**Background**

We build small assembly and test stations with presses, dispensers and deburring heads. Many of them need one short, stiff linear stage that moves a heavy fixture under a tool. We want a compact precision stage driven by a ball screw. We fit our own servo, brake and limit switches. Stations run two shifts, indoors at 10 to 40 °C, with dry dust and chips falling from above.

**Goals**

- At least 100 mm of working stroke, with the stage lying flat.
- Carry 149 kg (1,460 N), centred on the carriage.
- Push 320 N either way, acting at the carriage's top face.
- Reach 100 mm/s from a servo limited to 3,000 rpm and 0.3 N m continuous.
- Return to a position within 0.01 mm.
- Last half a million cycles of 100 mm out and back at full thrust.
- Keep falling dust and chips off the guide and screw at every carriage position.
- Take grease for all running surfaces from either side, without being opened.
- After a control fault at 100 mm/s, with full payload and 320 N still pushing, stop the carriage without hard contact.

**Constraints**

- 1,000 units a year.
- At most 350 mm long, 55 mm wide and 45 mm high, without motor. At most 1.8 kg.
- Bed: M4 threads in two rows 20 mm apart, at 80 mm pitch, and a side fence. Some beds have claws instead, which press down 3.5 mm above the bed with noses 4 mm high and 1.5 mm deep.
- Fixture: four M4 screws at 25 x 42 mm, and two 4 mm pins 42 mm apart across the travel.
- Motor adapter: 24 mm spigot, four M3 screws at 25 x 18 mm, coupling bore 5 mm.
- Switch cam: two M3 screws 12.5 mm apart, on either side of the carriage.
- Funnel-type grease nipples.

# The design

### What the loads ask for

The payload presses straight down with 1,460 N. The thrust acts at the carriage top, so its height above the screw matters: at 24 mm it tips the carriage with 320 × 24 = 7.7 N m. Half a million cycles of 200 mm make 100 km of travel. Width is the tightest limit, because guide, screw and housing must share 55 mm.

### Fitting guide, screw and cover into 55 mm

| Choice | Option | Result at the brief's limits |
|---|---|---|
| Guide | **Steel U with raceways in its walls, screw between them** | 50 mm wide; housing and rail are one piece |
| | Size 15 rail, screw beside it | 34 mm block + 15 mm nut = 49 mm, leaving 6 mm for walls, nut bracket and play; thrust 24.5 mm off the guide adds 7.8 N m of yaw |
| | Two size 9 rails, screw between | 20 + 15 + 20 = 55 mm, with nothing left for walls |
| Cover | **Still steel strip, passing through the carriage** | closed at every position; 6 mm free at each end |
| | Bellows | folded to a sixth over 110 mm they take 22 mm an end: 32 mm more length |
| | Fixed lid, carriage reaching round it | two slots always open to dust |
| Lead | **2.5 mm** | 2,400 rpm at 100 mm/s; 0.21 N m |
| | 1 mm | 6,000 rpm |
| | 5 mm | 0.28 + 0.07 = 0.35 N m, over the servo's 0.3 |

The screw lies in the guide's middle plane, 16 mm above the bed. The frame is 250 mm long: an 80 mm carriage body, 123 mm between the buffers, and 23.5 mm of buffer standing out at each end. With 5 mm of overtravel at each end, 113 mm is working stroke.

### Four rows of balls in a U

Each wall carries two rows of 3 mm balls at 45 degrees. Fourteen balls a row lie between the run-ins, and two rows take the payload: 1,460 / (28 × cos 45°) = 74 N a ball. The tipping moment adds about 50 N at the end balls. Raceway radius is 1.56 mm, 0.52 of the ball.

The frame is C45, hardened along its raceways. The carriage body is aluminium to save mass, so each flank has a hardened 100Cr6 insert. A relief 6.5 mm high between each wall's raceways lets the end caps scoop the balls out on a tangent. Plastic retainers hold the balls when the carriage is out of the frame.

### Screw, bearings and torque

Thrust torque at 90% efficiency is 320 × 2.5 / (2π × 0.9) = 141 N mm. With 0.07 N m of drag, an estimate to be tested, the servo gives 0.21 N m. The 8 mm screw has a 6.5 mm core; over 261 mm, with both ends taken as hinged, it buckles at about 2,600 N.

Two angular contact bearings, 6 x 17 x 6, sit back to back at the drive end and take thrust both ways. Two distance rings, ground together to one length, hold them 3 mm apart and leave their preload as matched. A threaded ring clamps their outer rings; a slotted nut preloads the inner ones. At the far end two 5 x 11 x 3 bearings slide in their bore, so a warming screw can grow.

The blocks' dowels have 0.15 mm of play each way in the frame. With the carriage run up to a block, the nut centres the bearings before the screws are tightened. Tight dowels would force any position error into the guide.

### Letting the strip through the carriage

The strip lies on two side profiles, held down by magnets. Acetal ramps lift it 5.5 mm through a tunnel in the carriage plate, and a felt at each end lays it down again. At a 60 mm radius, 0.15 mm foil strains by 0.15 / 120 = 0.13%. The plate's lower deck is screwed to the body under the strip, through holes in the upper deck that plugs close.

### Stopping a runaway

Each buffer is a polyurethane tube 19 x 12 mm, 26.5 mm long. With a modulus taken as 50 MPa, its stiffness is 50 × 170 / 26.5 = 320 N/mm. The payload brings 0.5 × 149 × 0.1² = 0.75 J; with 320 N still pushing, the buffer gives 3.4 mm. The end piece has 6 mm before it meets the strip clamp.

### Making 1,000 a year

| Pieces | Material | Process |
|---|---|---|
| Frame | steel C45 | drawn U, milled, raceways hardened and form-ground, blackened |
| Drive block, end block, strip clamps | aluminium 6061-T6 | milled, anodised |
| Carriage body, carriage plate | aluminium 6061-T6 | extruded, sawn, milled |
| Side profiles | aluminium 6063-T6 | extruded, sawn, anodised |
| Raceway inserts | bearing steel 100Cr6 | milled, hardened through, ground |
| Sealing strip | spring steel 301 | laser-cut, polished |
| Bearing ring, nut clamp ring | steel 11SMnPb30 | turned, notched |
| Slotted nut | steel C45 | turned, milled |
| Distance rings | steel C45 | turned, outer one drilled, ends ground together |
| Spacer, wiper plates | stainless 304 | laser-cut |
| Retainers, return guides, ramps | acetal | moulded |
| Return sleeves | acetal | slit profile, cut and drilled |
| End caps, end pieces | PA6-GF30 | moulded |
| Hole plugs | PA6 | moulded |
| Buffers | TPU, 95 Shore A | cut from tube |
| Raceway wipers, felts, label | NBR, felt, PET | die-cut |

A drawn U avoids milling away over half of a solid bar. Each block's bearing seat and the features that must be true to it are cut in one set-up. The end caps' curved ball channels suit moulding, at 4,000 caps a year.

Bought parts are the screw with its nut, the bearings, balls, magnets, nipples, circlip, O-ring, pins and screws.

### Grease, wiring and service

Either nipple on the carriage feeds a cross bore in the plate. Grease passes an O-ring down to the nut, then sideways through slits in the return sleeves to the balls.

This grease doesn't reach the screw's end bearings, which would have to live on their first fill. So each end block has a funnel nipple of its own on either side. At the drive end grease comes in between the two bearings, through a groove and cross holes in the outer distance ring. At the far end it fills the closed bore behind the bearings. All four are open and let it through. Spent grease leaves into the frame and, at the drive end, toward the coupling too. The stage has no cables; closed M3 holes on both sides of the plate take the switch cam.

### Order of assembly

1. Fit sleeves, inserts and retainers to the body. Close one end with its caps, fill the rows with balls, and close the other end.
2. Slide the carriage into the frame. Push in screw and nut, then the key pin and clamp ring.
3. Fit and align the drive block; a 6 mm sleeve in its bearings, bored to slip over the 5 mm journal, keeps the inner distance ring in line until the screw's 6 mm seat pushes it out. Set and lock the slotted nut. Add the floating bearings, pack the end block's bore with grease, then fit and align the block.
4. Add side profiles, ramps and plate. Thread the strip, then fit end pieces, clamps and plugs.

To reach the bed screws, at first installation too, take off both strip clamps, draw the strip out and run the carriage aside.

### Check against the brief

- **Stroke:** met, 113 mm.
- **Payload:** met by calculation, with a guide rating estimated at 8,300 N.
- **Thrust:** met by rating; screw 2,200 N, fixed bearing 1,600 N.
- **Speed and torque:** 2,400 rpm, met; 0.21 N m, to be tested for drag.
- **Repeatability:** to be tested. Nut, fixed bearing and guide are free of play as fitted.
- **10 to 40 °C:** not shown yet. Fitted at 20 °C, the 29.4 mm of aluminium between the inserts outgrows steel by 29.4 × 12 × 10⁻⁶ × 20 = 0.007 mm at 40 °C, and shrinks by half as much at 10 °C. The guide's preload, and so the ball size, must be worked out for both before release.
- **Life:** to be tested. Of the rated parts the fixed bearing is shortest: (1,600 / 320)³ million turns × 2.5 mm = 312 km against 100, before preload and its axial load factor. Together these may raise the bearing's load by a factor of 1.46 at most.
- **Dust:** covered over the whole travel; tightness to be tested.
- **Greasing from either side:** met in layout for guide, nut and the screw's end bearings. Even flow to all four rows, and the drag that fresh grease adds in the end bearings, are to be tested.
- **Runaway stop:** 3.4 of 6 mm by calculation, without the motor's rotor; to be tested.
- **Size:** met, 317 x 50.1 x 40 mm, label included.
- **Mass:** 1.6 kg estimated; to be weighed.
- **Bed, fixture, motor, cam and nipple interfaces:** met. Bed holes for M4 at 80 x 20 mm; fixture M4 at 25 x 42 mm, pin holes 4 H7 42 mm apart; motor 24 H7, M3 at 25 x 18 mm, 5 mm journal; cam M3 12.5 mm apart; nipples DIN 3405. The side without the label goes against the fence. The bed's claws press in a groove 4.5 mm high along each side of the frame.
- **Volume:** processes chosen for 1,000 a year; cost not worked out.

Weak spots that remain:

- The frame has only 1.0 mm between the relief and the upper block screws, and 1.6 mm to the side profile's slit. Both webs must stay soft when the raceways are hardened. That is still open: a hardened sample must be cut and measured, and the hardened zone narrowed if it reaches them.
- Grinding needs a small profile wheel inside the 35 mm U.
- With a faster servo, at 250 mm/s under thrust, the buffers run out of travel, so the limit switches must then cut the drive.
- The screw can run back under load. Upright use needs a motor brake, which the model doesn't have, and weight and thrust together of at most 320 N: lifting the full 1,460 N would take 1,460 × 2.5 / (2π × 0.9) = 645 N mm, over twice what the servo gives.

design.py (build123d, millimetres) builds the pieces and their assembly, and ends with product, the parts list, where each made piece names the folder of its shop programs. Its other words: bodies: what moves as one, the first standing still; joins: how the copies of a body hold; joints: a tree, each at 0 in the pose drawn; flexible: thin and springy; stops: copies that meet at the end of a range; couples: gears, screws, belts and cables; order: each copy with the way it comes from, and how far; show: about six seconds of the product at work; stands: false if it is held, hung or bolted down; mounted: what a wall, door or bench holds; bends: pressed aside as the other moves; in_place: wound, tied or threaded where it sits; carries: the load of its use; yearly: how many are made in a year; spec: the ratings, loads, sizes and flows of such a product; tools: tool points with their payload; unit: two parts of one bought reducer or screw. Part 1 of 2:

FILE: design.py
"""Precision module, size 50: a ball screw stage in a steel U frame, closed by a sealing strip."""
import math

from build123d import *


# Threads: pitch and clearance hole of each size
PITCH = {2: 0.4, 2.5: 0.45, 3: 0.5, 4: 0.7}
CLEAR = {2: 2.4, 3: 3.4, 4: 4.5}
SINK = {3: 6.72, 4: 8.96}  # ISO 10642: head diameter
SOCKET = {2: (3.8, 1.5), 3: (5.5, 2.5)}  # ISO 4762: head diameter, key
EDGE, FINE_EDGE = 0.3, 0.2  # broken edges and lead-ins
PRESS = 0.04  # interference of small press fits
CRUSH, CRUSH_RIB = 0.15, 0.4  # ribs that hold moulded pegs and plugs where the round between them comes out small
REAM_STOCK, PILOT_BEYOND = 0.2, 0.55
DRAFT = 1  # degrees, on mouldings

# Frame
FRAME_L, FRAME_W, FRAME_H = 250, 50, 26
INNER_W, FLOOR = 35, 6
AXIS_Z = 16  # height of the screw and of the guide's middle plane
GROOVE_Z, GROOVE_H, GROOVE_DEEP = 3.5, 4.5, 1.5  # clamping groove over the reference edge
FRAME_BEVEL = 1.2
SLIT_Y, SLIT_W, SLIT_DEEP = 21.7, 1.6, 6  # takes the side profile's tongue
HOLE_PITCH, BASE_ROWS = 80, 20  # a key passes between screw and side profile once the strip is out
BASE_HOLES = [(k * HOLE_PITCH, s * BASE_ROWS / 2) for k in (-1, 0, 1) for s in (-1, 1)]  # for ISO 4762 M4
BASE_SINK_D, BASE_SINK = 8, 4
SIDE_SCREW, SIDE_SCREW_Z, SIDE_SCREW_SHIFT = 2.5, 21.5, 4  # ISO 4026 M2.5 x 2.5
SIDE_SCREWS = [k * HOLE_PITCH + SIDE_SCREW_SHIFT for k in (-1, 0, 1)]
UPPER_SCREW, LOWER_SCREW, DOWEL = (22, 17), (20.5, 4.5), (12, 3)  # y and z in the frame's ends
BLOCK_SCREW_L, BLOCK_THREAD = 12, 6.5
PIN_D, PIN_L, DOWEL_DEEP = 3, 8, 4  # ISO 2338 m6, pressed into the blocks
DOWEL_WAY = 3.3  # in the frame: the dowels hang a block in place, and leave it 0.15 each way to centre itself on the screw

# Ball guide: two rows a side at 45 degrees
# With 14 balls of a row between the run-ins, ISO 14728 rates it at 8.3 kN; the working load presses them with 1.9 GPa.
BALL_D, BALL_PITCH, LOADED_BALLS = 3, 3.07, 16
ROW_Y, ROW_PITCH, TURN_R = 17.3, 5.6, 2.8
TURN_Y, RETURN_Y = ROW_Y - TURN_R, ROW_Y - 2 * TURN_R
ROWS = (-ROW_PITCH / 2, ROW_PITCH / 2)
RACE_R, CHANNEL_R = 0.52 * BALL_D, 1.6  # the raceways are form-ground arcs
RACE_SHIFT = (RACE_R - BALL_D / 2) / math.sqrt(2)  # so that each ball touches both raceways; the balls are sorted by size for the preload
INSERT_RUN_IN = [(0, 0.2), (0.6, 0.02), (3.5, 0)]  # distance from the end, relief: a mouth wider than the turn, then a ramp on which a ball takes up its load
FRAME_RUN_IN = [(0, EDGE), (2, 0)]  # leads balls and wipers into the frame
RECESS_Y, RECESS_H, RECESS_GAP = 19.5, 6.5, 0.15  # relief between a wall's two raceways; in it, scoops and retainer reach round the balls
TURN_STEP = 66.5  # degrees from ball to ball in a turn
INSERT_H, INSERT_T, INSERT_SHELF, INSERT_PRESS = 8.8, 2.4, 1.3, 0.02  # pressed home in its seat, with retaining compound
TONGUE_W, TONGUE_DEEP = 1, 1
RETAINER_R = 1.62  # its lips end over the balls' middles, and leave a mouth of 2.4 to the body
FINGER_W, FINGER_T, FINGER_L, FINGER_PLAY = 1.5, 1, 1.5, 0.05  # on each cap, over the retainer's end
SLEEVE_D, SLEEVE_SLIT, SLEEVE_MOUTH = 4.4, 1.3, 3.7
SLEEVE_SPRING = 0.1  # a sleeve is slit from end to end and springs shut by as much, so that some 30 N push it in

# Carriage body
GUIDE_L, BODY_L, BODY_W, BODY_H = 50, 80, 34.2, 19
NOSE_W, NECK_W, NECK_TOP = 18.4, 25, 30.5
SEAT_Y = BODY_W / 2 - INSERT_T
INSERT_L, SLEEVE_L, RETAINER_L = GUIDE_L - 0.02, GUIDE_L - 0.3, GUIDE_L - 0.8  # the retainer leaves room for the stub of its gate
SCREW_WAY = 10
CAP_SCREW_Y, CAP_SCREW_Z, CAP_SCREW_L, CAP_THREAD = 12.2, 7.1, 12, 5.1
CAP_PEG_Y, CAP_PEG_D, CAP_PEG_L = 15.2, 2, 2  # two pegs in reamed holes keep a cap in line with raceways and sleeves
CAP_T, CAP_GAP, CAP_HOLE = 5.8, 0.2, 2.2
SCOOP_Y, SCOOP_H = RECESS_Y - RECESS_GAP, RECESS_H - 2 * RECESS_GAP
RETAINER_T = SCOOP_Y - BODY_W / 2
PAD_L, PAD_W, PAD_H, PAD_R = 5.5, 4.4, 0.8, 1  # a screw at 0.1 N m presses its pad with 13 MPa, and leaves the wiper squeezed by a fifth
RETURN_GUIDE_R, RETURN_GUIDE_L, RETURN_GUIDE_PLAY = 1.9, 10, 0.02
GATE_ROOM = (2 * RETURN_GUIDE_R + 1.2, 1.2, 0.7)  # in the cap, for the stub of the return guide's gate
WIPER_T, WIPER_BITE, WIPER_PLATE_T, WIPER_PLATE_R = 1, 0.2, 0.8, 1

# Ball screw 8 x 2.5 with a cylindrical nut
SCREW_D, LEAD, SCREW_GROOVE_R, SCREW_PITCH_R = 8, 2.5, 0.85, 4.1
NUT_D, NUT_L, NUT_X, NUT_GROOVE, NUT_PORT = 15, 21, -19, 2.4, 1.5
KEY_X, KEY_HOLE, KEYWAY_L, KEYWAY_DEEP = -14, 3.1, 6, 1.5  # the plate keeps the pin in; a magnet lifts it out
CLAMP_RING_D, CLAMP_RING_THREAD, RING_PITCH = 16, 7, 1
CLAMP_RING_L = BODY_L / 2 + NUT_X - 0.2
NOTCH_D, NOTCH_DEEP = 2.5, 2  # for a pin spanner

# End blocks; lengths run outward from the frame's end
DECK_Z = 29.5  # top of blocks and side profiles, where the strip lies
FLANGE_T, FLANGE_LIFT, FLANGE_STEP = 10, 0.3, 1.5
FLANGE_W = FRAME_W - 2 * FLANGE_LIFT  # wherever a block centres itself, it stays behind the frame's base and reference edge
HEAD_SINK_D, HEAD_SINK = 6, 3.4
DRIVE_L, DRIVE_W, DRIVE_BOTTOM = 32, 32, 1.5
END_L, END_W, END_H, END_LEDGE = 21, 24, 16, 25.3
CENTRING_D, CENTRING_DEEP, MOTOR_HOLES, MOTOR_THREAD = 24, 1.5, (25, 18), 8  # motor face: 24 H7, 4 x M3
JOURNAL_D, JOURNAL_OUT = 5, 14  # 5 h7 for the coupling
FIXED = (6, 17, 6)  # angular contact bearing 706
FIXED_AT, FIXED_SHOULDER = 6, 14
FIXED_GAP, GAP_INNER_D, GAP_OUTER_BORE, GAP_GROOVE, GAP_PORT = 3, 9.4, 11, 0.75, 1.5  # distance rings part the two bearings, and let grease in between them
FIXED_PITCH, FIXED_GREASE = FIXED[2] + FIXED_GAP, FIXED_AT + FIXED[2] + FIXED_GAP / 2
FIXED_END = FIXED_AT + FIXED_PITCH + FIXED[2]
BEARING_RING_D, BEARING_RING_BORE, BEARING_RING_NOSE, LOCK_L = 20, 14.4, 3.5, 9
LOCK_D, LOCK_PITCH, LOCK_HUB, LOCK_WEB, LOCK_SLIT, LOCK_LIP = 13.6, 0.5, (9, 1), 1, 2, 2.6
LOCK_SCREW, LOCK_SCREW_R, LOCK_SCREW_L, LOCK_SLOT = 2, 5, 4, (2, 1.5)
FLOATING = (5, 11, 3)  # deep groove bearing 685, open
FLOATING_AT, FLOATING_BORE, FLOATING_GREASE, SCREW_TAIL = 5, 19, 15, 2  # grease comes in behind the bearings
FLOATING_END = FLOATING_AT + 2 * FLOATING[2]
FLOATING_SEAT = FLOATING[0] + 0.005  # k5
SPACER_D, SPACER_BORE, SPACER_T = 7.2, 5.2, 0.8  # keeps the circlip's lugs off the outer ring
CIRCLIP_AT = FLOATING_END + SPACER_T
CIRCLIP_T, CIRCLIP_GROOVE, CIRCLIP_SLOT = 0.6, 4.8, 0.7  # DIN 471 5 x 0.6

# Travel
TRAVEL = FRAME_L - 127  # between the buffers: the stroke and two leads of overtravel at each end
CARRIAGE_X = -6.5
# A buffer of 95 Shore A stops the carriage short of the clamp. Its bore passes over the floating bearings as the far block goes on.
BUFFER_D, BUFFER_BORE, BUFFER_SEAT_D, BUFFER_SEAT = 19, 12, 18.5, 3
BUFFER_L = (FRAME_L - TRAVEL - BODY_L) / 2 + BUFFER_SEAT

# Side profiles, strip and clamps
PROFILE_L, SLOT_W, COVER_W, LIP_T, FOOT_W, FOOT_T, PROFILE_T, PROFILE_R = FRAME_L - 0.4, 26, 37, 2.5, 46, 1.2, 1.4, 0.4
MAGNET_Y, MAGNET_W, MAGNET_T, MAGNET_PLAY = 15.6, 3, 1, 0.1
STRIP_W, STRIP_T, STRIP_L = 34, 0.15, FRAME_L + 2 * FLANGE_T - 1
LIFT, CREST, STRIP_R, SLOPE_L = 5.5, 18, 60, 0.5  # the wave that the carriage raises in the strip
WAVE_SPAN = 2 * STRIP_R + STRIP_T
WAVE = math.acos((WAVE_SPAN - LIFT) / math.hypot(WAVE_SPAN, SLOPE_L)) - math.atan2(SLOPE_L, WAVE_SPAN)  # radians
WAVE_RUN = WAVE_SPAN * math.sin(WAVE) + SLOPE_L * math.cos(WAVE)
CLAMP_W, CLAMP_T, CLAMP_SCREWS, CLAMP_ROUND, CLAMP_THREAD = FRAME_W - 2 * FLANGE_STEP, 3.5, 38, 1.5, 5.5
SHORT_SCREW_L = 8
LABEL_L, LABEL_H, LABEL_T, LABEL_R, LABEL_AT = 45, 10, 0.1, 1.5, (-101.5, 13.5)

# Carriage plate; heights run from its underside
PLATE_L, PLATE_W, PLATE_T, PLATE_Z = 100, 49, 10, 30
TUNNEL_W, TUNNEL_Z, TUNNEL_H, LOWER_DECK_L, DECK_CORNER = 35, 4.5, 3, 33, 3.5
PILOT_DEEP, PILOT_PLAY = NECK_TOP - PLATE_Z, 0.04
PLUG_D, PLUG_T, PLUG_WALL, PLUG_PITCH, PLUG_ROWS, PLUG_LEAD, ACCESS_D = 9.5, 1.6, 1, 11, 15, 0.2, 9.1
PLUG_SEAT = PLUG_T + PLUG_LEAD  # the plugs end under their lead-ins, so that the load lies on the plate alone
PLUGS = [(k * PLUG_PITCH, s * PLUG_ROWS / 2) for k in (-1, 0, 1) for s in (-1, 1)]
PLATE_SCREW_L, PLATE_SCREW_DROP, PLATE_THREAD = 10, 0.05, 7.2
LOAD_HOLES, LOAD_THREAD, LOAD_PIN_D, LOAD_PIN_DEEP = (25, 42), 6.5, 4, 5  # load face: 4 x M4 and 2 pins 4 H7
SIDE_Z, GREASE_X, CAM_HOLES, CAM_THREAD, CAM_SINK, CAM_SCREW_L = 2.6, -5, (5.5, 18), 4, 3.8, 3
NIPPLE_SPOT, NIPPLE_DEEP, NIPPLE_HEAD, NIPPLE_SHANK = 6.5, 2.2, (4.5, 2), (3, 4)  # DIN 3405 D3
GALLERY_D, PORT_D, ORING, ORING_SEAT = 2, 2.5, (3, 1), (5.2, 0.75)
END_PIECE_T, END_PIECE_L, END_PIECE_H, END_NOSE_W, END_WALL = 3.5, 7.5, 9.5, 34, 2
END_SCREW_Y, END_SCREW_Z, END_THREAD = 20.5, 4.5, 5.5
FELT_W, FELT_H, FELT_T, FELT_R = 29, 8.7, 5, 0.5  # squeezed by a tenth, it lays the strip down
RAMP_W, RAMP_BASE, RAMP_RIB, RAMP_RIBS, RAMP_FROM, RAMP_TO = 27, 1.5, 1.5, 4, 17.3, 36  # the stub of the ramp's gate clears the lower deck
PEG_X, PEG_ROWS, PEG_D, PEG_L = 22, 11, 3, 3

UP = (Align.CENTER, Align.CENTER, Align.MIN)
DOWN = (Align.CENTER, Align.CENTER, Align.MAX)
SIDES = (-1, 1)


def facing(point, normal):
    """A place whose z axis points along the normal."""
    return Location(Plane(point, z_dir=normal))


def outward(end, x, y=0, z=AXIS_Z):
    """A place whose z axis points to that end of the frame, with y up."""
    return Location(Plane((x, y, z), x_dir=(0, end, 0), z_dir=(end, 0, 0)))


def mirrored(half):
    """A whole outline from its right half."""
    return [*half, *[(-u, v) for u, v in reversed(half)]]


def tap_drill_depth(size, depth):
    return depth + 1.5 * PITCH[size] + 0.1


def bore(d, depth, lead_in=0):
    """A blind hole below each current place."""
    Cylinder(d / 2, depth, align=DOWN, mode=Mode.SUBTRACT)
    if lead_in:
        Cone(d / 2, d / 2 + lead_in, lead_in, align=DOWN, mode=Mode.SUBTRACT)


def tapped(size, depth, lead_in=0):
    """A blind tapped hole below each current place, with its deeper core hole."""
    bore(size, depth, lead_in)
    bore(size - PITCH[size], tap_drill_depth(size, depth))


def reamed(d, depth, lead_in=0):
    """A blind reamed hole below each current place, with its deeper pilot."""
    bore(d, depth, lead_in)
    bore(d - REAM_STOCK, depth + PILOT_BEYOND)


def countersunk(size, depth):
    bore(CLEAR[size], depth, (SINK[size] - CLEAR[size]) / 2)


def ribbed(hole, ribs):
    """The section of a moulded peg or plug, whose ribs crush in that hole."""
    with BuildSketch() as section:
        Circle((hole + PRESS) / 2)
        with PolarLocations(hole / 2 + CRUSH - CRUSH_RIB, ribs, start_angle=180 / ribs):
            Circle(CRUSH_RIB)
    return section.sketch


def raceway_profile(length, run_in):
    """Radius and x along a raceway that is relieved toward both ends."""
    half = [(RACE_R + relief, length / 2 - back) for back, relief in run_in]
    return [(r, -x) for r, x in half] + half[::-1]


def raceway(length, run_in):
    """The room that the form wheel clears, about the x axis."""
    with BuildPart() as room:
        with BuildSketch():
            Polygon((length / 2, 0), *[(x, r) for r, x in reversed(raceway_profile(length, run_in))], (-length / 2, 0), align=None)
        revolve(axis=Axis.X)
    return room.part


FRAME_RACES = [(0, s * (ROW_Y - RACE_SHIFT), AXIS_Z + t * (ROW_PITCH / 2 - RACE_SHIFT)) for s in SIDES for t in SIDES]
INSERT_RACES = [(0, s * (ROW_PITCH / 2 + RACE_SHIFT), ROW_Y - SEAT_Y + RACE_SHIFT) for s in SIDES]


def make_frame():
    side, groove = FRAME_W / 2, raceway(FRAME_L, FRAME_RUN_IN)
    with BuildPart() as frame:
        with BuildSketch(Plane.YZ):
            Polygon(*mirrored([(side - EDGE, 0), (side, EDGE), (side, FRAME_H - FRAME_BEVEL), (side - FRAME_BEVEL, FRAME_H),
                               (INNER_W / 2 + EDGE, FRAME_H), (INNER_W / 2, FRAME_H - EDGE), (INNER_W / 2, FLOOR)]), align=None)
            with Locations(*[(s * SLIT_Y, FRAME_H) for s in SIDES]):
                Rectangle(SLIT_W, 2 * SLIT_DEEP, mode=Mode.SUBTRACT)
            with Locations(*[(s * side, GROOVE_Z + GROOVE_H / 2) for s in SIDES]):
                Rectangle(2 * GROOVE_DEEP, GROOVE_H, mode=Mode.SUBTRACT)
            with Locations((0, AXIS_Z)):
                Rectangle(2 * RECESS_Y, RECESS_H, mode=Mode.SUBTRACT)
        extrude(amount=FRAME_L / 2, both=True)
        with Locations(*FRAME_RACES):
            add(groove, mode=Mode.SUBTRACT)
        with Locations(*[(x, y, FLOOR) for x, y in BASE_HOLES]):
            bore(CLEAR[4], FLOOR)
            bore(BASE_SINK_D, BASE_SINK)
        with Locations(*[outward(e, e * FRAME_L / 2, s * y, z) for e in SIDES for s in SIDES for y, z in (UPPER_SCREW, LOWER_SCREW)]):
            tapped(3, BLOCK_THREAD)
        with Locations(*[outward(e, e * FRAME_L / 2, s * DOWEL[0], DOWEL[1]) for e in SIDES for s in SIDES]):
            bore(DOWEL_WAY, DOWEL_DEEP + 0.5, EDGE)
        with Locations(*[facing((x, s * side, SIDE_SCREW_Z), (0, s, 0)) for s in SIDES for x in SIDE_SCREWS]):
            bore(SIDE_SCREW, side - SLIT_Y, EDGE)  # tapped through to the slit
    return frame.part


def side_profile_section():
    tongue, tip, lip = SLIT_Y - SLIT_W / 2, FRAME_H - SLIT_DEEP + 0.2, DECK_Z - LIP_T
    with BuildSketch() as section:
        Polygon((tongue, tip), (tongue + PROFILE_T, tip), (tongue + PROFILE_T, FRAME_H), (FOOT_W / 2, FRAME_H), (FOOT_W / 2, FRAME_H + FOOT_T),
                (COVER_W / 2, FRAME_H + FOOT_T), (COVER_W / 2, DECK_Z), (SLOT_W / 2, DECK_Z), (SLOT_W / 2, lip),
                (COVER_W / 2 - 2.5, lip), (COVER_W / 2 - 1.5, FRAME_H), (tongue, FRAME_H), align=None)
        corners = section.vertices().group_by(Axis.Y)
        fillet([*corners[0], corners[-1].sort_by(Axis.X)[-1], *corners[-2]], PROFILE_R)
        with Locations((MAGNET_Y, DECK_Z)):
            Rectangle(MAGNET_W + 2 * MAGNET_PLAY, 2 * MAGNET_T, mode=Mode.SUBTRACT)
    return section.sketch


def make_side_profile():
    section = Plane.YZ * side_profile_section()
    with BuildPart() as profile:
        extrude(section, amount=PROFILE_L / 2, both=True)
    return profile.part


def make_magnetic_strip():
    with BuildPart() as magnet:
        Box(PROFILE_L, MAGNET_W, MAGNET_T, align=DOWN)
    return magnet.part


def make_sealing_strip():
    """z = 0 is the deck."""
    # The foil is flat when free. The ramps spring it into this wave, with a strain of 0.13 %, wherever the carriage stands; it is drawn as fitted
    with BuildPart() as strip:
        with BuildSketch(Plane.XZ):
            with BuildLine():
                for s in SIDES:
                    for z, over, under in ((0, STRIP_R, STRIP_R + STRIP_T), (STRIP_T, STRIP_R + STRIP_T, STRIP_R)):
                        crest, foot = (CARRIAGE_X + s * CREST, LIFT + z), (CARRIAGE_X + s * (CREST + WAVE_RUN), z)
                        upper = (crest[0] + s * over * math.sin(WAVE), crest[1] - over * (1 - math.cos(WAVE)))
                        lower = (foot[0] - s * under * math.sin(WAVE), foot[1] + under * (1 - math.cos(WAVE)))
                        Line((CARRIAGE_X, LIFT + z), crest)
                        RadiusArc(crest, upper, s * over)
                        Line(upper, lower)
                        RadiusArc(lower, foot, -s * under)
                        Line(foot, (s * STRIP_L / 2, z))
                    Line((s * STRIP_L / 2, 0), (s * STRIP_L / 2, STRIP_T))
            make_face()
        extrude(amount=STRIP_W / 2, both=True)
    return strip.part


def make_strip_clamp():
    """The edge toward the carriage is at -x."""
    with BuildPart() as clamp:
        Box(FLANGE_T, CLAMP_W, CLAMP_T, align=UP)
        fillet(clamp.edges().filter_by(Axis.Y).group_by(Axis.Z)[-1].sort_by(Axis.X)[0], CLAMP_ROUND)
        with Locations(*[(0, s * CLAMP_SCREWS / 2, CLAMP_T) for s in SIDES]):
            countersunk(3, CLAMP_T)
    return clamp.part


def make_type_label():
    with BuildPart() as label:
        with BuildSketch():
            RectangleRounded(LABEL_L, LABEL_H, LABEL_R)
        extrude(amount=LABEL_T)
    return label.part


def on_block(y, z):
    """A pair of places on a block's face, from their y and z on the frame."""
    return [(s * y, z - AXIS_Z) for s in SIDES]


DRIVE_FLANGE = mirrored([(FLANGE_W / 2, FLANGE_LIFT - AXIS_Z), (FLANGE_W / 2, DECK_Z - FLANGE_STEP - AXIS_Z), (CLAMP_W / 2, DECK_Z - AXIS_Z)])
DRIVE_BOSS = mirrored([(DRIVE_W / 2, DRIVE_BOTTOM - AXIS_Z), (DRIVE_W / 2, DECK_Z - AXIS_Z)])
END_FLANGE = mirrored([(FLANGE_W / 2, FLANGE_LIFT - AXIS_Z), (FLANGE_W / 2, END_LEDGE - AXIS_Z), (CLAMP_W / 2, END_LEDGE - AXIS_Z), (CLAMP_W / 2, DECK_Z - AXIS_Z)])
END_BOSS = mirrored([(END_W / 2, -END_H / 2), (END_W / 2, END_H / 2)])


def block(flange, boss, length):
    """What both end blocks share. z runs outward along the screw from the frame's end, y is up."""
    with BuildPart() as blank:
        for outline, height in ((flange, FLANGE_T), (boss, length)):
            with BuildSketch():
                Polygon(*outline, align=None)
            extrude(amount=height, dir=(0, 0, 1))
        chamfer(blank.edges().group_by(Axis.Z)[-1], EDGE)
        with BuildSketch(Plane.XY.offset(FLANGE_T)):
            with Locations(*on_block(*LOWER_SCREW)):
                Circle(HEAD_SINK_D / 2)
            with Locations(*on_block(UPPER_SCREW[0] + HEAD_SINK_D / 2, UPPER_SCREW[1])):  # the upper heads show through the sides
                SlotCenterToCenter(HEAD_SINK_D, HEAD_SINK_D)
        extrude(amount=-HEAD_SINK, mode=Mode.SUBTRACT)
        with Locations(*on_block(*UPPER_SCREW), *on_block(*LOWER_SCREW)):
            Hole(CLEAR[3] / 2)
        with Locations(*[facing((x, y, 0), (0, 0, -1)) for x, y in on_block(*DOWEL)]):
            reamed(PIN_D, PIN_L - DOWEL_DEEP + 0.5, EDGE)
        with Locations(facing((0, 0, 0), (0, 0, -1))):
            bore(BUFFER_SEAT_D, BUFFER_SEAT, EDGE)
        with Locations(*[facing((s * CLAMP_SCREWS / 2, DECK_Z - AXIS_Z, FLANGE_T / 2), (0, 1, 0)) for s in SIDES]):
            tapped(3, CLAMP_THREAD)
    return blank.part


def make_drive_block():
    blank = block(DRIVE_FLANGE, DRIVE_BOSS, DRIVE_L)
    with BuildPart() as drive:
        add(blank)
        with Locations((0, 0, DRIVE_L)):
            bore(CENTRING_D, CENTRING_DEEP, EDGE)
            bore(BEARING_RING_D, DRIVE_L - FIXED_END - BEARING_RING_NOSE + 1.5 * RING_PITCH)  # M20 x 1
            bore(BEARING_RING_D - RING_PITCH, DRIVE_L - FIXED_END)
            bore(FIXED[1], DRIVE_L - FIXED_AT)  # 17 H7
            bore(FIXED_SHOULDER, DRIVE_L)
            with GridLocations(*MOTOR_HOLES, 2, 2):
                tapped(3, MOTOR_THREAD)
        with Locations((0, 0, FIXED_END)):
            bore(FIXED[1], 1, EDGE)
        with Locations(*[facing((s * DRIVE_W / 2, 0, FIXED_GREASE), (s, 0, 0)) for s in SIDES]):  # grease nipples
            reamed(NIPPLE_SHANK[0], NIPPLE_SHANK[1] + 0.5)
            bore(GALLERY_D, DRIVE_W / 2)
    return drive.part


def make_end_block():
    blank = block(END_FLANGE, END_BOSS, END_L)
    with BuildPart() as end:
        add(blank)
        with Locations(facing((0, 0, BUFFER_SEAT), (0, 0, -1))):
            bore(FLOATING[1], FLOATING_BORE - BUFFER_SEAT, EDGE)  # 11 H7, the outer rings slide in it
        with Locations(*[facing((s * END_W / 2, 0, FLOATING_GREASE), (s, 0, 0)) for s in SIDES]):  # grease nipples
            reamed(NIPPLE_SHANK[0], NIPPLE_SHANK[1] + 0.5)
            bore(GALLERY_D, END_W / 2)
    return end.part


def make_buffer():
    with BuildPart() as buffer:
        Cylinder(BUFFER_D / 2, BUFFER_L, align=UP)
        Hole(BUFFER_BORE / 2)
    return buffer.part


def threaded_ring(d, thread, nose, length, inner):
    """A ring with a plain nose on z = 0, a thread above it and four spanner notches."""
    with BuildPart() as ring:
        Cylinder(nose / 2, length, align=UP)
        with Locations((0, 0, length)):
            Cylinder(d / 2, thread, align=DOWN)
        chamfer(ring.edges().filter_by(GeomType.CIRCLE).group_by(SortBy.RADIUS)[-1], 0.55 * RING_PITCH)
        chamfer(ring.edges().sort_by(Axis.Z)[0], EDGE)
        Hole(inner / 2)
        with Locations((0, 0, length)):
            with PolarLocations(inner / 2, 4):
                bore(NOTCH_D, NOTCH_DEEP)
    return ring.part


BEARING_RING = (BEARING_RING_D, LOCK_L - BEARING_RING_NOSE, FIXED[1] - 0.2, LOCK_L, BEARING_RING_BORE)
CLAMP_RING = (CLAMP_RING_D, CLAMP_RING_THREAD, NUT_D - 1, CLAMP_RING_L, SCREW_WAY)


def make_bearing_ring():
    return threaded_ring(*BEARING_RING)


def make_nut_clamp_ring():
    return threaded_ring(*CLAMP_RING)


def make_slotted_nut():
    """A slit leaves the lip on a thin web. Two set screws tilt the lip on it, which jams the M6 x 0.5 thread.
    The spanner's slots run the whole length, so that its torque doesn't pass through the web."""
    with BuildPart() as nut:
        with Locations((0, 0, LOCK_L)):
            Cylinder(LOCK_D / 2, LOCK_L - LOCK_HUB[1], align=DOWN)
        chamfer(nut.edges().filter_by(GeomType.CIRCLE), EDGE)
        Cylinder(LOCK_HUB[0] / 2, LOCK_HUB[1], align=UP)  # bears on the inner ring alone
        with Locations((0, LOCK_WEB, LOCK_L - LOCK_LIP)):
            Box(2 * LOCK_D, LOCK_D, LOCK_SLIT, align=DOWN, mode=Mode.SUBTRACT)
        Hole(FIXED[0] / 2)
        with BuildSketch(Plane.XY.offset(LOCK_L)):
            with PolarLocations(LOCK_D / 2, 4, start_angle=45):
                SlotOverall(2 * LOCK_SLOT[1], LOCK_SLOT[0])
        extrude(amount=-LOCK_L, mode=Mode.SUBTRACT)
        with BuildSketch(Plane.XY.offset(LOCK_L)):
            with PolarLocations(LOCK_SCREW_R, 2):
                Circle(LOCK_SCREW / 2)
        extrude(amount=-LOCK_LIP, mode=Mode.SUBTRACT)
    return nut.part


def make_ball_screw():
    """Rolled screw with machined ends. z runs along it toward the far end; z = 0 is the frame's middle.
    The groove runs out through the far shoulder, where the nut is wound on, and stops short of the fixed bearing's."""
    start, stop = -FRAME_L / 2 - FIXED_AT, FRAME_L / 2 + FLOATING_AT
    seat, thread = -FRAME_L / 2 - FIXED_END + 1, -FRAME_L / 2 - FIXED_END - LOCK_L - 0.5
    tip, tail = -FRAME_L / 2 - DRIVE_L - JOURNAL_OUT, FRAME_L / 2 + CIRCLIP_AT + SCREW_TAIL
    with BuildPart() as turn:
        with BuildSketch(Plane.XZ):
            with Locations((SCREW_PITCH_R, 0)):
                Circle(SCREW_GROOVE_R)
        sweep(path=Edge.make_helix(LEAD, LEAD, SCREW_PITCH_R), is_frenet=True)
    with BuildPart() as screw:
        for d, low, high in ((JOURNAL_D, tip, thread), (FIXED[0], thread, start), (SCREW_D, start, stop), (FLOATING_SEAT, stop, tail)):
            with Locations((0, 0, low)):
                Cylinder(d / 2, high - low, rotation=(0, 0, 90), align=UP)
        ends = screw.edges().filter_by(GeomType.CIRCLE).sort_by(Axis.Z)
        chamfer([ends[0], ends[-1]], 0.5)
        for d, low, wide in ((FIXED[0] - 1.4 * LOCK_PITCH, seat - 1, 1), (CIRCLIP_GROOVE, tail - SCREW_TAIL, CIRCLIP_SLOT)):  # thread run-out, circlip groove
            with BuildSketch(Plane.XY.offset(low)):
                Circle(SCREW_D)
                Circle(d / 2, mode=Mode.SUBTRACT)
            extrude(amount=wide, mode=Mode.SUBTRACT)
        with Locations(*[(0, 0, k * LEAD - FRAME_L / 2) for k in range(round((FRAME_L + FLOATING_AT) / LEAD) + 1)]):
            add(turn.part, mode=Mode.SUBTRACT)
    return screw.part


def make_ball_nut():
    """z runs from the clamped end toward the shoulder, y is up."""
    with BuildPart() as nut:
        Cylinder(NUT_D / 2, NUT_L, align=UP)
        chamfer(nut.edges().filter_by(GeomType.CIRCLE), EDGE)
        Hole(SCREW_D / 2 + 0.1)
        with BuildSketch(Plane.XY.offset(GREASE_X - NUT_X)):  # grease groove
            Circle(NUT_D)
            Circle(NUT_D / 2 - 0.6, mode=Mode.SUBTRACT)
        extrude(amount=NUT_GROOVE / 2, both=True, mode=Mode.SUBTRACT)
        with Locations(facing((0, NUT_D / 2, GREASE_X - NUT_X), (0, 1, 0))):
            bore(NUT_PORT, NUT_D / 2)
        with BuildSketch(Plane((0, NUT_D / 2, KEY_X - NUT_X), x_dir=(0, 0, 1), z_dir=(0, 1, 0))):
            SlotOverall(KEYWAY_L, PIN_D)
        extrude(amount=-KEYWAY_DEEP, mode=Mode.SUBTRACT)
    return nut.part


def make_inner_ring(inside, outside, wide):
    with BuildPart() as ring:
        Cylinder((inside + 0.32 * (outside - inside)) / 2, wide, align=UP)
        Hole(inside / 2)
    return ring.part


def make_outer_ring(inside, outside, wide):
    """With its balls and cage, which lie a little below its faces."""
    with BuildPart() as ring:
        Cylinder(outside / 2, wide, align=UP)
        chamfer(ring.edges().filter_by(GeomType.CIRCLE), EDGE)
        Hole((inside + 0.32 * (outside - inside)) / 2 + 0.05)
        with Locations((0, 0, wide), facing((0, 0, 0), (0, 0, -1))):
            bore(inside + 0.72 * (outside - inside), EDGE)
    return ring.part


def make_bearing_spacer():
    with BuildPart() as spacer:
        Cylinder(SPACER_D / 2, SPACER_T, align=UP)
        Hole(SPACER_BORE / 2)
    return spacer.part


def make_outer_distance_ring():
    """Grease runs round it in the groove, and in through the cross holes to both bearings."""
    with BuildPart() as ring:
        Cylinder(FIXED[1] / 2 - 0.05, FIXED_GAP, align=UP)
        Hole(GAP_OUTER_BORE / 2)
        with BuildSketch(Plane.XY.offset(FIXED_GAP / 2)):
            Circle(FIXED[1])
            Circle(FIXED[1] / 2 - GAP_GROOVE, mode=Mode.SUBTRACT)
        extrude(amount=GALLERY_D / 2, both=True, mode=Mode.SUBTRACT)
        with Locations(facing((0, 0, FIXED_GAP / 2), (0, 1, 0))):
            Hole(GAP_PORT / 2)
    return ring.part


def make_inner_distance_ring():
    with BuildPart() as ring:
        Cylinder(GAP_INNER_D / 2, FIXED_GAP, align=UP)
        Hole(FIXED[0] / 2 + 0.05)
    return ring.part


def make_circlip():
    inner, lug, lug_w, band, gap = CIRCLIP_GROOVE / 2, 2.5, 1.7, 1.1, 0.8
    across = (gap + lug_w) / 2
    with BuildPart() as clip:
        with BuildSketch() as flat:
            with Locations((0, 0.2 * band)):
                Circle(inner + 0.8 * band)
            with Locations(*[(s * across, -0.6 * inner) for s in SIDES]):
                Rectangle(lug_w, inner + lug, align=(Align.CENTER, Align.MAX))
            Circle(inner + lug, mode=Mode.INTERSECT)
            Circle(inner, mode=Mode.SUBTRACT)
            Rectangle(gap, inner + 2 * lug, align=(Align.CENTER, Align.MAX), mode=Mode.SUBTRACT)
            fillet(flat.vertices(), 0.15 * band)
            with Locations(*[(s * across, -math.sqrt((inner + lug - 1) ** 2 - across**2)) for s in SIDES]):
                Circle(0.5, mode=Mode.SUBTRACT)  # for the pliers
        extrude(amount=CIRCLIP_T)
    return clip.part


BODY_TOP = NECK_TOP - AXIS_Z
BODY_SECTION = mirrored([(BODY_W / 2, -BODY_H / 2), (BODY_W / 2, BODY_H / 2), (NECK_W / 2, BODY_H / 2), (NECK_W / 2, BODY_TOP)])
PEGS = [(e * PEG_X, s * PEG_ROWS / 2) for e in SIDES for s in SIDES]


def make_carriage_body():
    """The origin lies on the screw's axis."""
    with BuildPart() as body:
        with BuildSketch(Plane.YZ):
            Polygon(*BODY_SECTION, align=None)
            with GridLocations(BODY_W, 0, 2, 1):  # seats of the inserts
                Rectangle(2 * INSERT_T, INSERT_H, mode=Mode.SUBTRACT)
            Circle(SCREW_WAY / 2, mode=Mode.SUBTRACT)
        extrude(amount=BODY_L / 2, both=True)
        with GridLocations(GUIDE_L + BODY_L, NOSE_W + BODY_W, 2, 2):  # corners for the end caps
            Box(BODY_L, BODY_W, 2 * BODY_H, mode=Mode.SUBTRACT)
        with Locations(outward(-1, -BODY_L / 2, z=0)):
            bore(NUT_D, BODY_L / 2 + NUT_X + NUT_L)  # 15 H7
            bore(CLAMP_RING_D, CLAMP_RING_THREAD + 2 * RING_PITCH)  # M16 x 1
        with Locations(*[outward(e, e * GUIDE_L / 2, z=0) for e in SIDES]):
            with GridLocations(2 * CAP_SCREW_Y, 2 * CAP_SCREW_Z, 2, 2):
                tapped(2, CAP_THREAD)
            with GridLocations(2 * CAP_PEG_Y, 2 * CAP_SCREW_Z, 2, 2):
                reamed(CAP_PEG_D, CAP_PEG_L + 0.5, FINE_EDGE)
            with GridLocations(2 * RETURN_Y, ROW_PITCH, 2, 2):
                bore(SLEEVE_D, GUIDE_L / 2, FINE_EDGE)
        with Locations(*[(x, y, BODY_TOP) for x, y in PLUGS]):
            tapped(4, PLATE_THREAD)
        with Locations(*[(x, y, BODY_TOP) for x, y in PEGS]):
            bore(PEG_D, PEG_L + 0.5, EDGE)
        with Locations((KEY_X, 0, BODY_TOP)):
            bore(KEY_HOLE, BODY_TOP, EDGE)
        with Locations((GREASE_X, 0, BODY_TOP)):  # grease runs through the O-ring and down to the nut
            bore(*ORING_SEAT)
            bore(PORT_D, BODY_TOP)
        with Locations(facing((GREASE_X, 0, 0), (0, 1, 0))):  # and across to the return sleeves
            Hole(GALLERY_D / 2)
    return body.part


def make_raceway_insert():
    """It lies on its back, with the nose up."""
    side, groove = (INSERT_H + INSERT_PRESS) / 2, raceway(INSERT_L, INSERT_RUN_IN)
    with BuildPart() as insert:
        with BuildSketch(Plane.YZ):
            Polygon(*mirrored([(side - EDGE, 0), (side, EDGE), (side, INSERT_SHELF), (ROW_PITCH / 2, INSERT_SHELF), (ROW_PITCH / 2, INSERT_T)]), align=None)
            with Locations((0, INSERT_T)):
                Rectangle(TONGUE_W, 2 * TONGUE_DEEP, mode=Mode.SUBTRACT)
        extrude(amount=INSERT_L / 2, both=True)
        with Locations(*INSERT_RACES):
            add(groove, mode=Mode.SUBTRACT)
    return insert.part


def ball_retainer_outside():
    tongue, tip = (TONGUE_W + PRESS) / 2, RETAINER_T + TONGUE_DEEP - 0.1
    with BuildPart() as outside:
        with BuildSketch(Plane.YZ):
            Rectangle(ROW_PITCH, RETAINER_T, align=(Align.CENTER, Align.MIN))
            with Locations(*[(row, SCOOP_Y - ROW_Y) for row in ROWS]):
                Circle(RETAINER_R, mode=Mode.SUBTRACT)
            Polygon(*mirrored([(tongue, RETAINER_T), (tongue, tip - EDGE), (tongue - 0.1, tip)]), align=None)
        extrude(amount=RETAINER_L / 2, both=True)
    return outside.part


def make_ball_retainer():
    """Its lips keep both rows in the carriage when that is out of the frame. It lies on its back; the tongue goes into the insert."""
    outside = ball_retainer_outside()
    with BuildPart() as retainer:
        add(outside)
        with GridLocations(RETAINER_L, 0, 2, 1):  # notches for the caps' fingers
            Box(2 * FINGER_L, FINGER_W + 2 * FINGER_PLAY, FINGER_T + FINGER_PLAY, align=UP, mode=Mode.SUBTRACT)
    return retainer.part


def sleeve_section():
    with BuildSketch() as section:
        Circle((SLEEVE_D + SLEEVE_SPRING) / 2)
        Circle(CHANNEL_R + SLEEVE_SPRING / 2, mode=Mode.SUBTRACT)
        Rectangle(SLEEVE_SLIT, SLEEVE_D, align=(Align.CENTER, Align.MAX), mode=Mode.SUBTRACT)
    return section.sketch


def make_return_sleeve():
    """Drawn free. The slit is turned toward the other row, and lets the grease in."""
    section, inside = Plane.YZ * sleeve_section(), 2 * CHANNEL_R + SLEEVE_SPRING
    with BuildPart() as sleeve:
        extrude(section, amount=SLEEVE_L / 2, both=True)
        with Locations(*[outward(e, e * SLEEVE_L / 2, z=0) for e in SIDES]):
            Cone(inside / 2, SLEEVE_MOUTH / 2, (SLEEVE_MOUTH - inside) / 2, align=DOWN, mode=Mode.SUBTRACT)
    return sleeve.part


def make_ball():
    with BuildPart() as ball:
        Sphere(BALL_D / 2)
    return ball.part


# The pieces at a corner share one origin, the middle of the turn: x points to the wall, z away from the body.
CAP_INNER, CAP_OUTER = NOSE_W / 2 + CAP_GAP - TURN_Y, BODY_W / 2 - TURN_Y
CAP_HOLES = [(CAP_SCREW_Y - TURN_Y, s * CAP_SCREW_Z) for s in SIDES]
CAP_PEGS = [(CAP_PEG_Y - TURN_Y, s * CAP_SCREW_Z) for s in SIDES]
CAP_PADS = [(CAP_INNER + 0.2 + PAD_L / 2, s * CAP_SCREW_Z) for s in SIDES]
CAP_HALF = [(CAP_INNER, BODY_H / 2), (CAP_OUTER, BODY_H / 2), (CAP_OUTER, SCOOP_H / 2), (SCOOP_Y - TURN_Y, SCOOP_H / 2)]
CAP_OUTLINE = [(x, -y) for x, y in CAP_HALF] + CAP_HALF[::-1]


def end_cap_outside():
    with BuildPart() as outside:
        with BuildSketch():
            Polygon(*CAP_OUTLINE, align=None)
        extrude(amount=CAP_T, taper=DRAFT)
        with BuildSketch(Plane.XY.offset(CAP_T)):
            with Locations(*CAP_PADS):
                RectangleRounded(PAD_L, PAD_W, PAD_R)
        extrude(amount=PAD_H)
    return outside.part


def make_end_cap():
    """The scoop runs in the frame's relief, outside the balls, so that each channel starts on a tangent to its row."""
    outside = end_cap_outside()
    with BuildPart() as cap:
        add(outside)
        with BuildSketch(Plane.XY):  # one ball channel for each row
            with Locations(*[(TURN_R, row) for row in ROWS]):
                Circle(CHANNEL_R)
                Rectangle(TURN_R, 2 * CHANNEL_R, align=(Align.MAX, Align.CENTER))
            Rectangle(RETURN_GUIDE_R + RETURN_GUIDE_PLAY, RETURN_GUIDE_L + 4 * RETURN_GUIDE_PLAY, align=(Align.MIN, Align.CENTER))
        revolve(axis=Axis.Y, mode=Mode.SUBTRACT)
        Box(*GATE_ROOM, align=UP, mode=Mode.SUBTRACT)
        with Locations(*CAP_HOLES):
            Hole(CAP_HOLE / 2)
        with Locations(*CAP_PEGS):
            Cylinder((CAP_PEG_D + PRESS) / 2, CAP_PEG_L, align=DOWN)
        chamfer(cap.edges().group_by(Axis.Z)[0], EDGE)
        with Locations((SCOOP_Y - TURN_Y - FINGER_T / 2, 0, 0)):
            Box(FINGER_T, FINGER_W, FINGER_L, align=DOWN)
    return cap.part


def make_return_guide():
    """The inner wall of both turns."""
    with BuildPart() as guide:
        with BuildSketch(Plane.XY):
            Rectangle(RETURN_GUIDE_R, RETURN_GUIDE_L, align=(Align.MIN, Align.CENTER))
            with Locations(*[(TURN_R, row) for row in ROWS]):
                Circle(CHANNEL_R, mode=Mode.SUBTRACT)
        revolve(axis=Axis.Y, revolution_arc=-180)
    return guide.part


def wiper_outline():
    with BuildSketch() as outline:
        Polygon(*CAP_OUTLINE, align=None)
        with Locations((TURN_R, 0)):
            SlotCenterToCenter(ROW_PITCH, BALL_D + 2 * WIPER_BITE, rotation=90)
        with Locations(*[(x - PAD_L / 2, y + math.copysign(PAD_W / 2, y)) for x, y in CAP_PADS]):  # notches for the pads
            RectangleRounded(2 * PAD_L + 0.2, 2 * PAD_W + 0.2, PAD_R, mode=Mode.SUBTRACT)
    return outline.sketch


def make_wiper():
    """A rubber plate whose edge presses into both raceways."""
    outline = wiper_outline()
    with BuildPart() as wiper:
        extrude(outline, amount=WIPER_T, dir=(0, 0, 1))
    return wiper.part


def make_wiper_plate():
    with BuildPart() as plate:
        with BuildSketch():
            with Locations((CAP_INNER, 0)):
                RectangleRounded(CAP_OUTER - CAP_INNER, BODY_H, WIPER_PLATE_R, align=(Align.MIN, Align.CENTER))
            with Locations(*CAP_HOLES):
                Circle(CLEAR[2] / 2, mode=Mode.SUBTRACT)
        extrude(amount=WIPER_PLATE_T)
    return plate.part


def make_carriage_plate():
    """A hollow section: the lower deck is screwed to the body, and the strip runs over it through the tunnel."""
    with BuildPart() as plate:
        with BuildSketch(Plane.YZ) as section:
            Rectangle(PLATE_W, PLATE_T, align=(Align.CENTER, Align.MIN))
            chamfer(section.vertices(), EDGE)
            with Locations((0, TUNNEL_Z)):
                Rectangle(TUNNEL_W, TUNNEL_H, align=(Align.CENTER, Align.MIN), mode=Mode.SUBTRACT)
            Rectangle(NECK_W + PILOT_PLAY, 2 * PILOT_DEEP, mode=Mode.SUBTRACT)
        extrude(amount=PLATE_L / 2, both=True)
        with BuildSketch():  # the lower deck ends where the strip comes up
            with GridLocations(LOWER_DECK_L + PLATE_L, 0, 2, 1):
                RectangleRounded(PLATE_L, TUNNEL_W, DECK_CORNER)
        extrude(amount=TUNNEL_Z, mode=Mode.SUBTRACT)
        with Locations(*[(x, y, PLATE_T) for x, y in PLUGS]):
            bore(PLUG_D, PLUG_SEAT, PLUG_LEAD)
            bore(ACCESS_D, PLATE_T - TUNNEL_Z + PLATE_SCREW_DROP)
        with Locations(*[(x, y, TUNNEL_Z - PLATE_SCREW_DROP) for x, y in PLUGS]):
            countersunk(4, TUNNEL_Z)
        with Locations((0, 0, PLATE_T)):
            with GridLocations(*LOAD_HOLES, 2, 2):
                tapped(4, LOAD_THREAD)
            with GridLocations(0, LOAD_HOLES[1], 1, 2):
                reamed(LOAD_PIN_D, LOAD_PIN_DEEP, EDGE)
        with Locations(*[facing((x, s * PLATE_W / 2, SIDE_Z), (0, s, 0)) for x in CAM_HOLES for s in SIDES]):
            tapped(3, CAM_THREAD, (CAM_SINK - 3) / 2)
        with Locations(*[facing((GREASE_X, s * PLATE_W / 2, SIDE_Z), (0, s, 0)) for s in SIDES]):
            bore(NIPPLE_SPOT, NIPPLE_DEEP)
            reamed(NIPPLE_SHANK[0], NIPPLE_DEEP + NIPPLE_SHANK[1] + 0.5)
            bore(GALLERY_D, PLATE_W / 2)
        with Locations(facing((GREASE_X, 0, PILOT_DEEP), (0, 0, -1))):
            bore(PORT_D, SIDE_Z - PILOT_DEEP)
        with Locations(*[outward(e, e * PLATE_L / 2, s * END_SCREW_Y, END_SCREW_Z) for e in SIDES for s in SIDES]):
            tapped(3, END_THREAD)
    return plate.part


def hole_plug_outside():
    section = ribbed(PLUG_D, 8)
    with BuildPart() as outside:
        extrude(section, amount=PLUG_T)
    return outside.part


def make_hole_plug():
    """A shallow cup, open below."""
    outside = hole_plug_outside()
    with BuildPart() as plug:
        add(outside)
        Cylinder(PLUG_D / 2 - PLUG_WALL, PLUG_T - PLUG_WALL, align=UP, mode=Mode.SUBTRACT)
    return plug.part


def end_piece_outside():
    with BuildPart() as outside:
        for wide, length in ((PLATE_W, END_PIECE_T), (END_NOSE_W, END_PIECE_L)):
            with BuildSketch() as face:
                Rectangle(wide, END_PIECE_H, align=(Align.CENTER, Align.MIN))
                fillet(face.vertices().group_by(Axis.Y)[-1], 0.6)
            extrude(amount=length, taper=DRAFT)
    return outside.part


def make_end_piece():
    """z runs outward from the plate's end, y is up. The nose holds the felt."""
    outside = end_piece_outside()
    with BuildPart() as piece:
        add(outside)
        with BuildSketch():
            Rectangle(END_NOSE_W - 2 * END_WALL, 2 * (END_PIECE_H - END_WALL + 0.1))
        extrude(amount=END_PIECE_L - END_WALL, taper=DRAFT, mode=Mode.SUBTRACT)
        with Locations(*[(s * END_SCREW_Y, END_SCREW_Z) for s in SIDES]):
            Hole(CLEAR[3] / 2)
    return piece.part


def make_felt_wiper():
    with BuildPart() as felt:
        with BuildSketch():
            RectangleRounded(FELT_W, FELT_H, FELT_R, align=(Align.CENTER, Align.MIN))
        extrude(amount=FELT_T)
    return felt.part


def make_strip_ramp():
    """The strip slides on its ribs. x runs outward from the carriage's middle; z = 0 lies on the body."""
    top = DECK_Z + LIFT - NECK_TOP
    foot = (RAMP_TO, top - STRIP_R + math.sqrt(STRIP_R**2 - (RAMP_TO - CREST) ** 2))
    pegs = [Pos(x, y) * ribbed(PEG_D, 4) for x, y in PEGS if x > 0]
    with BuildPart() as ramp:
        with Locations((RAMP_FROM, 0, 0)):
            Box(RAMP_TO - RAMP_FROM, RAMP_W, RAMP_BASE, align=(Align.MIN, Align.CENTER, Align.MIN))
        for k in range(RAMP_RIBS):
            with BuildSketch(Plane.XZ.offset((RAMP_W - RAMP_RIB) * (k / (RAMP_RIBS - 1) - 0.5))):
                with BuildLine():
                    Polyline(foot, (RAMP_TO, 0), (RAMP_FROM, 0), (RAMP_FROM, top), (CREST, top))
                    RadiusArc((CREST, top), foot, STRIP_R)
                make_face()
            extrude(amount=RAMP_RIB / 2, both=True)
        for peg in pegs:
            extrude(peg, amount=-PEG_L)
    return ramp.part


def make_grease_nipple():
    """Funnel nipple to drive in; its head bears on z = 0."""
    with BuildPart() as nipple:
        Cylinder(NIPPLE_HEAD[0] / 2, NIPPLE_HEAD[1], align=UP)
        Cylinder((NIPPLE_SHANK[0] + PRESS) / 2, NIPPLE_SHANK[1], align=DOWN)
        chamfer(nipple.edges().sort_by(Axis.Z)[0], EDGE)
        with Locations((0, 0, NIPPLE_HEAD[1])):
            bore(1.2, NIPPLE_HEAD[1] + NIPPLE_SHANK[1], 1.2)
    return nipple.part


def make_o_ring():
    """Drawn free, not as squeezed in its recess."""
    with BuildPart() as ring:
        with BuildSketch(Plane.XZ):
            with Locations(((ORING[0] + ORING[1]) / 2, 0)):
                Circle(ORING[1] / 2)
        revolve(axis=Axis.Z)
    return ring.part


def make_pin():
    with BuildPart() as pin:
        Cylinder(PIN_D / 2, PIN_L, align=UP)
        chamfer(pin.edges().filter_by(GeomType.CIRCLE), EDGE)
    return pin.part


def make_socket_screw(size, length):
    head, key = SOCKET[size]
    with BuildPart() as screw:
        Cylinder(head / 2, size, align=UP)
        Cylinder(size / 2, length, align=DOWN)
        ends = screw.edges().filter_by(GeomType.CIRCLE).sort_by(Axis.Z)
        chamfer([ends[0], ends[-1]], 0.1 * size)
        with BuildSketch(Plane.XY.offset(size)):
            RegularPolygon(key / 2, 6, major_radius=False)
        extrude(amount=-0.55 * size, mode=Mode.SUBTRACT)
    return screw.part


def make_countersunk_screw(size, length, key):
    with BuildPart() as screw:
        Cone(size / 2, SINK[size] / 2, (SINK[size] - size) / 2, align=DOWN)
        Cylinder(size / 2, length, align=DOWN)
        chamfer(screw.edges().sort_by(Axis.Z)[0], 0.1 * size)
        with BuildSketch():
            RegularPolygon(key / 2, 6, major_radius=False)
        extrude(amount=-0.44 * size, mode=Mode.SUBTRACT)
    return screw.part


def make_set_screw(size, length, key):
    with BuildPart() as screw:
        Cylinder(size / 2, length, align=DOWN)
        chamfer(screw.edges().sort_by(Axis.Z)[0], 0.12 * size)
        with BuildSketch():
            RegularPolygon(key / 2, 6, major_radius=False)
        extrude(amount=-1.2, mode=Mode.SUBTRACT)
    return screw.part

# Places. Pairs run drive end, far end, or near side, far side.
CARRIAGE = Location((CARRIAGE_X, 0, AXIS_Z))
PLATE = Location((CARRIAGE_X, 0, PLATE_Z))
BLOCKS = [outward(e, e * FRAME_L / 2) for e in SIDES]
TURNED = [Rot(0, 0, 180), Location()]
BLOCK_NIPPLES = [facing((x, s * half, AXIS_Z), (0, s, 0))
                 for x, half in ((-FRAME_L / 2 - FIXED_GREASE, DRIVE_W / 2), (FRAME_L / 2 + FLOATING_GREASE, END_W / 2)) for s in SIDES]
FLANKS = [CARRIAGE * Rot(-90 * s, 0, 0) * Pos(0, 0, SEAT_Y) for s in SIDES]
CORNERS = [CARRIAGE * Location(Plane((e * GUIDE_L / 2, s * TURN_Y, 0), x_dir=(0, s, 0), z_dir=(e, 0, 0))) for e in SIDES for s in SIDES]
PLATE_ENDS = [PLATE * outward(e, e * PLATE_L / 2, z=0) for e in SIDES]
CLAMPS = [turn * Pos((FRAME_L + FLANGE_T) / 2, 0, DECK_Z + STRIP_T) for turn in TURNED]
ROW_BALLS = [CARRIAGE * Pos(((LOADED_BALLS - 1) / 2 - k) * BALL_PITCH, s * y, row)
             for k in range(LOADED_BALLS) for s in SIDES for y in (ROW_Y, RETURN_Y) for row in ROWS]
TURN_BALLS = [corner * Rot(0, k * TURN_STEP, 0) * Pos(0, row, TURN_R) for corner in CORNERS for k in (-1, 1, 0) for row in ROWS]

if __name__ == "__main__":
    profile, magnet, clamp, buffer = make_side_profile(), make_magnetic_strip(), make_strip_clamp(), make_buffer()
    insert, retainer, sleeve, ball = make_raceway_insert(), make_ball_retainer(), make_return_sleeve(), make_ball()
    cap, guide, wiper, wiper_plate = make_end_cap(), make_return_guide(), make_wiper(), make_wiper_plate()
    plug, end_piece, felt, ramp, nipple, pin = make_hole_plug(), make_end_piece(), make_felt_wiper(), make_strip_ramp(), make_grease_nipple(), make_pin()
    fixed_inner, fixed_outer = make_inner_ring(*FIXED), make_outer_ring(*FIXED)
    floating_inner, floating_outer = make_inner_ring(*FLOATING), make_outer_ring(*FLOATING)
    block_screw, end_screw, cap_screw = make_socket_screw(3, BLOCK_SCREW_L), make_socket_screw(3, SHORT_SCREW_L), make_socket_screw(2, CAP_SCREW_L)
    clamp_screw, plate_screw = make_countersunk_screw(3, SHORT_SCREW_L, 2), make_countersunk_screw(4, PLATE_SCREW_L, 2.5)
    side_screw, lock_screw, cam_screw = make_set_screw(SIDE_SCREW, SIDE_SCREW, 1.3), make_set_screw(LOCK_SCREW, LOCK_SCREW_L, 0.9), make_set_screw(3, CAM_SCREW_L, 1.5)
    drive, far = BLOCKS
    assembly = Compound(children=[
        Location() * make_frame(),  # Frame-1
        drive * make_drive_block(),  # Drive block-1
        far * make_end_block(),  # End block-1
        *[at * Pos(x, y, -DOWEL_DEEP) * pin for at in BLOCKS for x, y in on_block(*DOWEL)],  # Block dowel
        *[at * Pos(x, y, FLANGE_T - HEAD_SINK) * block_screw for at in BLOCKS for x, y in on_block(*UPPER_SCREW) + on_block(*LOWER_SCREW)],  # Block screw
        *[at * Pos(0, 0, BUFFER_SEAT - BUFFER_L) * buffer for at in BLOCKS],  # Buffer
        *[at * nipple for at in BLOCK_NIPPLES],  # Block nipple
        *[turn * profile for turn in TURNED],  # Side profile
        *[Pos(0, s * MAGNET_Y, DECK_Z) * magnet for s in SIDES],  # Magnetic strip
        *[facing((x, s * (SLIT_Y - SLIT_W / 2 + PROFILE_T + SIDE_SCREW), SIDE_SCREW_Z), (0, s, 0)) * side_screw for s in SIDES for x in SIDE_SCREWS],  # Profile screw
        Pos(0, 0, DECK_Z) * make_sealing_strip(),  # Sealing strip-1
        *[at * clamp for at in CLAMPS],  # Strip clamp
        *[at * Pos(0, s * CLAMP_SCREWS / 2, CLAMP_T) * clamp_screw for at in CLAMPS for s in SIDES],  # Clamp screw
        Pos(LABEL_AT[0], -FRAME_W / 2, LABEL_AT[1]) * Rot(90, 0, 0) * make_type_label(),  # Type label-1
        outward(1, 0) * make_ball_screw(),  # Ball screw-1
        *[drive * Pos(0, 0, FIXED_AT + k * FIXED_PITCH) * fixed_inner for k in range(2)],  # Fixed bearing inner ring
        *[drive * Pos(0, 0, FIXED_AT + k * FIXED_PITCH) * fixed_outer for k in range(2)],  # Fixed bearing outer ring
        drive * Pos(0, 0, FIXED_AT + FIXED[2]) * make_inner_distance_ring(),  # Inner distance ring-1
        drive * Pos(0, 0, FIXED_AT + FIXED[2]) * make_outer_distance_ring(),  # Outer distance ring-1
        drive * Pos(0, 0, FIXED_END) * make_bearing_ring(),  # Bearing ring-1
        drive * Pos(0, 0, FIXED_END) * make_slotted_nut(),  # Slotted nut-1
        *[drive * Pos(s * LOCK_SCREW_R, 0, FIXED_END + LOCK_L - LOCK_LIP - LOCK_SLIT + LOCK_SCREW_L) * lock_screw for s in SIDES],  # Lock screw
        *[far * Pos(0, 0, FLOATING_AT + k * FLOATING[2]) * floating_inner for k in range(2)],  # Floating bearing inner ring
        *[far * Pos(0, 0, FLOATING_AT + k * FLOATING[2]) * floating_outer for k in range(2)],  # Floating bearing outer ring
        far * Pos(0, 0, FLOATING_END) * make_bearing_spacer(),  # Bearing spacer-1
        far * Pos(0, 0, CIRCLIP_AT + 0.05) * make_circlip(),  # Circlip-1
        CARRIAGE * make_carriage_body(),  # Carriage body-1
        CARRIAGE * outward(1, NUT_X, z=0) * make_ball_nut(),  # Ball nut-1
        CARRIAGE * Pos(KEY_X, 0, NUT_D / 2 - KEYWAY_DEEP) * pin,  # Nut key-1
        CARRIAGE * outward(-1, NUT_X, z=0) * make_nut_clamp_ring(),  # Nut clamp ring-1
        *[at * insert for at in FLANKS],  # Raceway insert
        *[at * Pos(0, 0, INSERT_T + RETAINER_T) * Rot(180, 0, 0) * retainer for at in FLANKS],  # Ball retainer
        *[CARRIAGE * Pos(0, s * RETURN_Y, row) * Rot(180 * (row < 0), 0, 0) * sleeve for s in SIDES for row in ROWS],  # Return sleeve
        *[at * ball for at in ROW_BALLS + TURN_BALLS],  # Ball
        *[at * guide for at in CORNERS],  # Return guide
        *[at * cap for at in CORNERS],  # End cap
        *[at * Pos(0, 0, CAP_T) * wiper for at in CORNERS],  # Wiper
        *[at * Pos(0, 0, CAP_T + PAD_H) * wiper_plate for at in CORNERS],  # Wiper plate
        *[at * Pos(x, y, CAP_T + PAD_H + WIPER_PLATE_T) * cap_screw for at in CORNERS for x, y in CAP_HOLES],  # Cap screw
        *[Pos(CARRIAGE_X, 0, NECK_TOP) * turn * ramp for turn in TURNED],  # Strip ramp
        CARRIAGE * Pos(GREASE_X, 0, BODY_TOP - ORING_SEAT[1] / 2) * make_o_ring(),  # O-ring-1
        PLATE * make_carriage_plate(),  # Carriage plate-1
        *[PLATE * Pos(x, y, TUNNEL_Z - PLATE_SCREW_DROP) * plate_screw for x, y in PLUGS],  # Plate screw
        *[PLATE * Pos(x, y, PLATE_T - PLUG_SEAT) * plug for x, y in PLUGS],  # Hole plug
        *[PLATE * facing((GREASE_X, s * (PLATE_W / 2 - NIPPLE_DEEP), SIDE_Z), (0, s, 0)) * nipple for s in SIDES],  # Grease nipple
        *[PLATE * facing((x, s * (PLATE_W / 2 - 0.2), SIDE_Z), (0, s, 0)) * cam_screw for s in SIDES for x in CAM_HOLES],  # Cam hole screw
        *[at * end_piece for at in PLATE_ENDS],  # End piece
        *[at * Pos(0, END_PIECE_H - END_WALL - FELT_H, END_PIECE_L - END_WALL - FELT_T) * felt for at in PLATE_ENDS],  # Felt wiper
        *[at * Pos(s * END_SCREW_Y, END_SCREW_Z, END_PIECE_T) * end_screw for at in PLATE_ENDS for s in SIDES],  # End piece screw
    ])


def copies(piece, last, first=1):
    return [f"{piece}-{k}" for k in range(first, last + 1)]


def made(folder, material, finish, **more):
    return {"folder": folder, "material": material, "finish": finish, **more}


def thread(male, d, pitch, low, high, axis=(0, 0, 1)):
    return {"male": male, "d": d, "pitch": pitch, "from": [low * a for a in axis], "to": [high * a for a in axis]}


def put(names, way, travel):
    return {"put": names, "from": way, "travel": travel}


LEFT, RIGHT, NEAR, BACK, ABOVE = [-1, 0, 0], [1, 0, 0], [0, -1, 0], [0, 1, 0], [0, 0, 1]
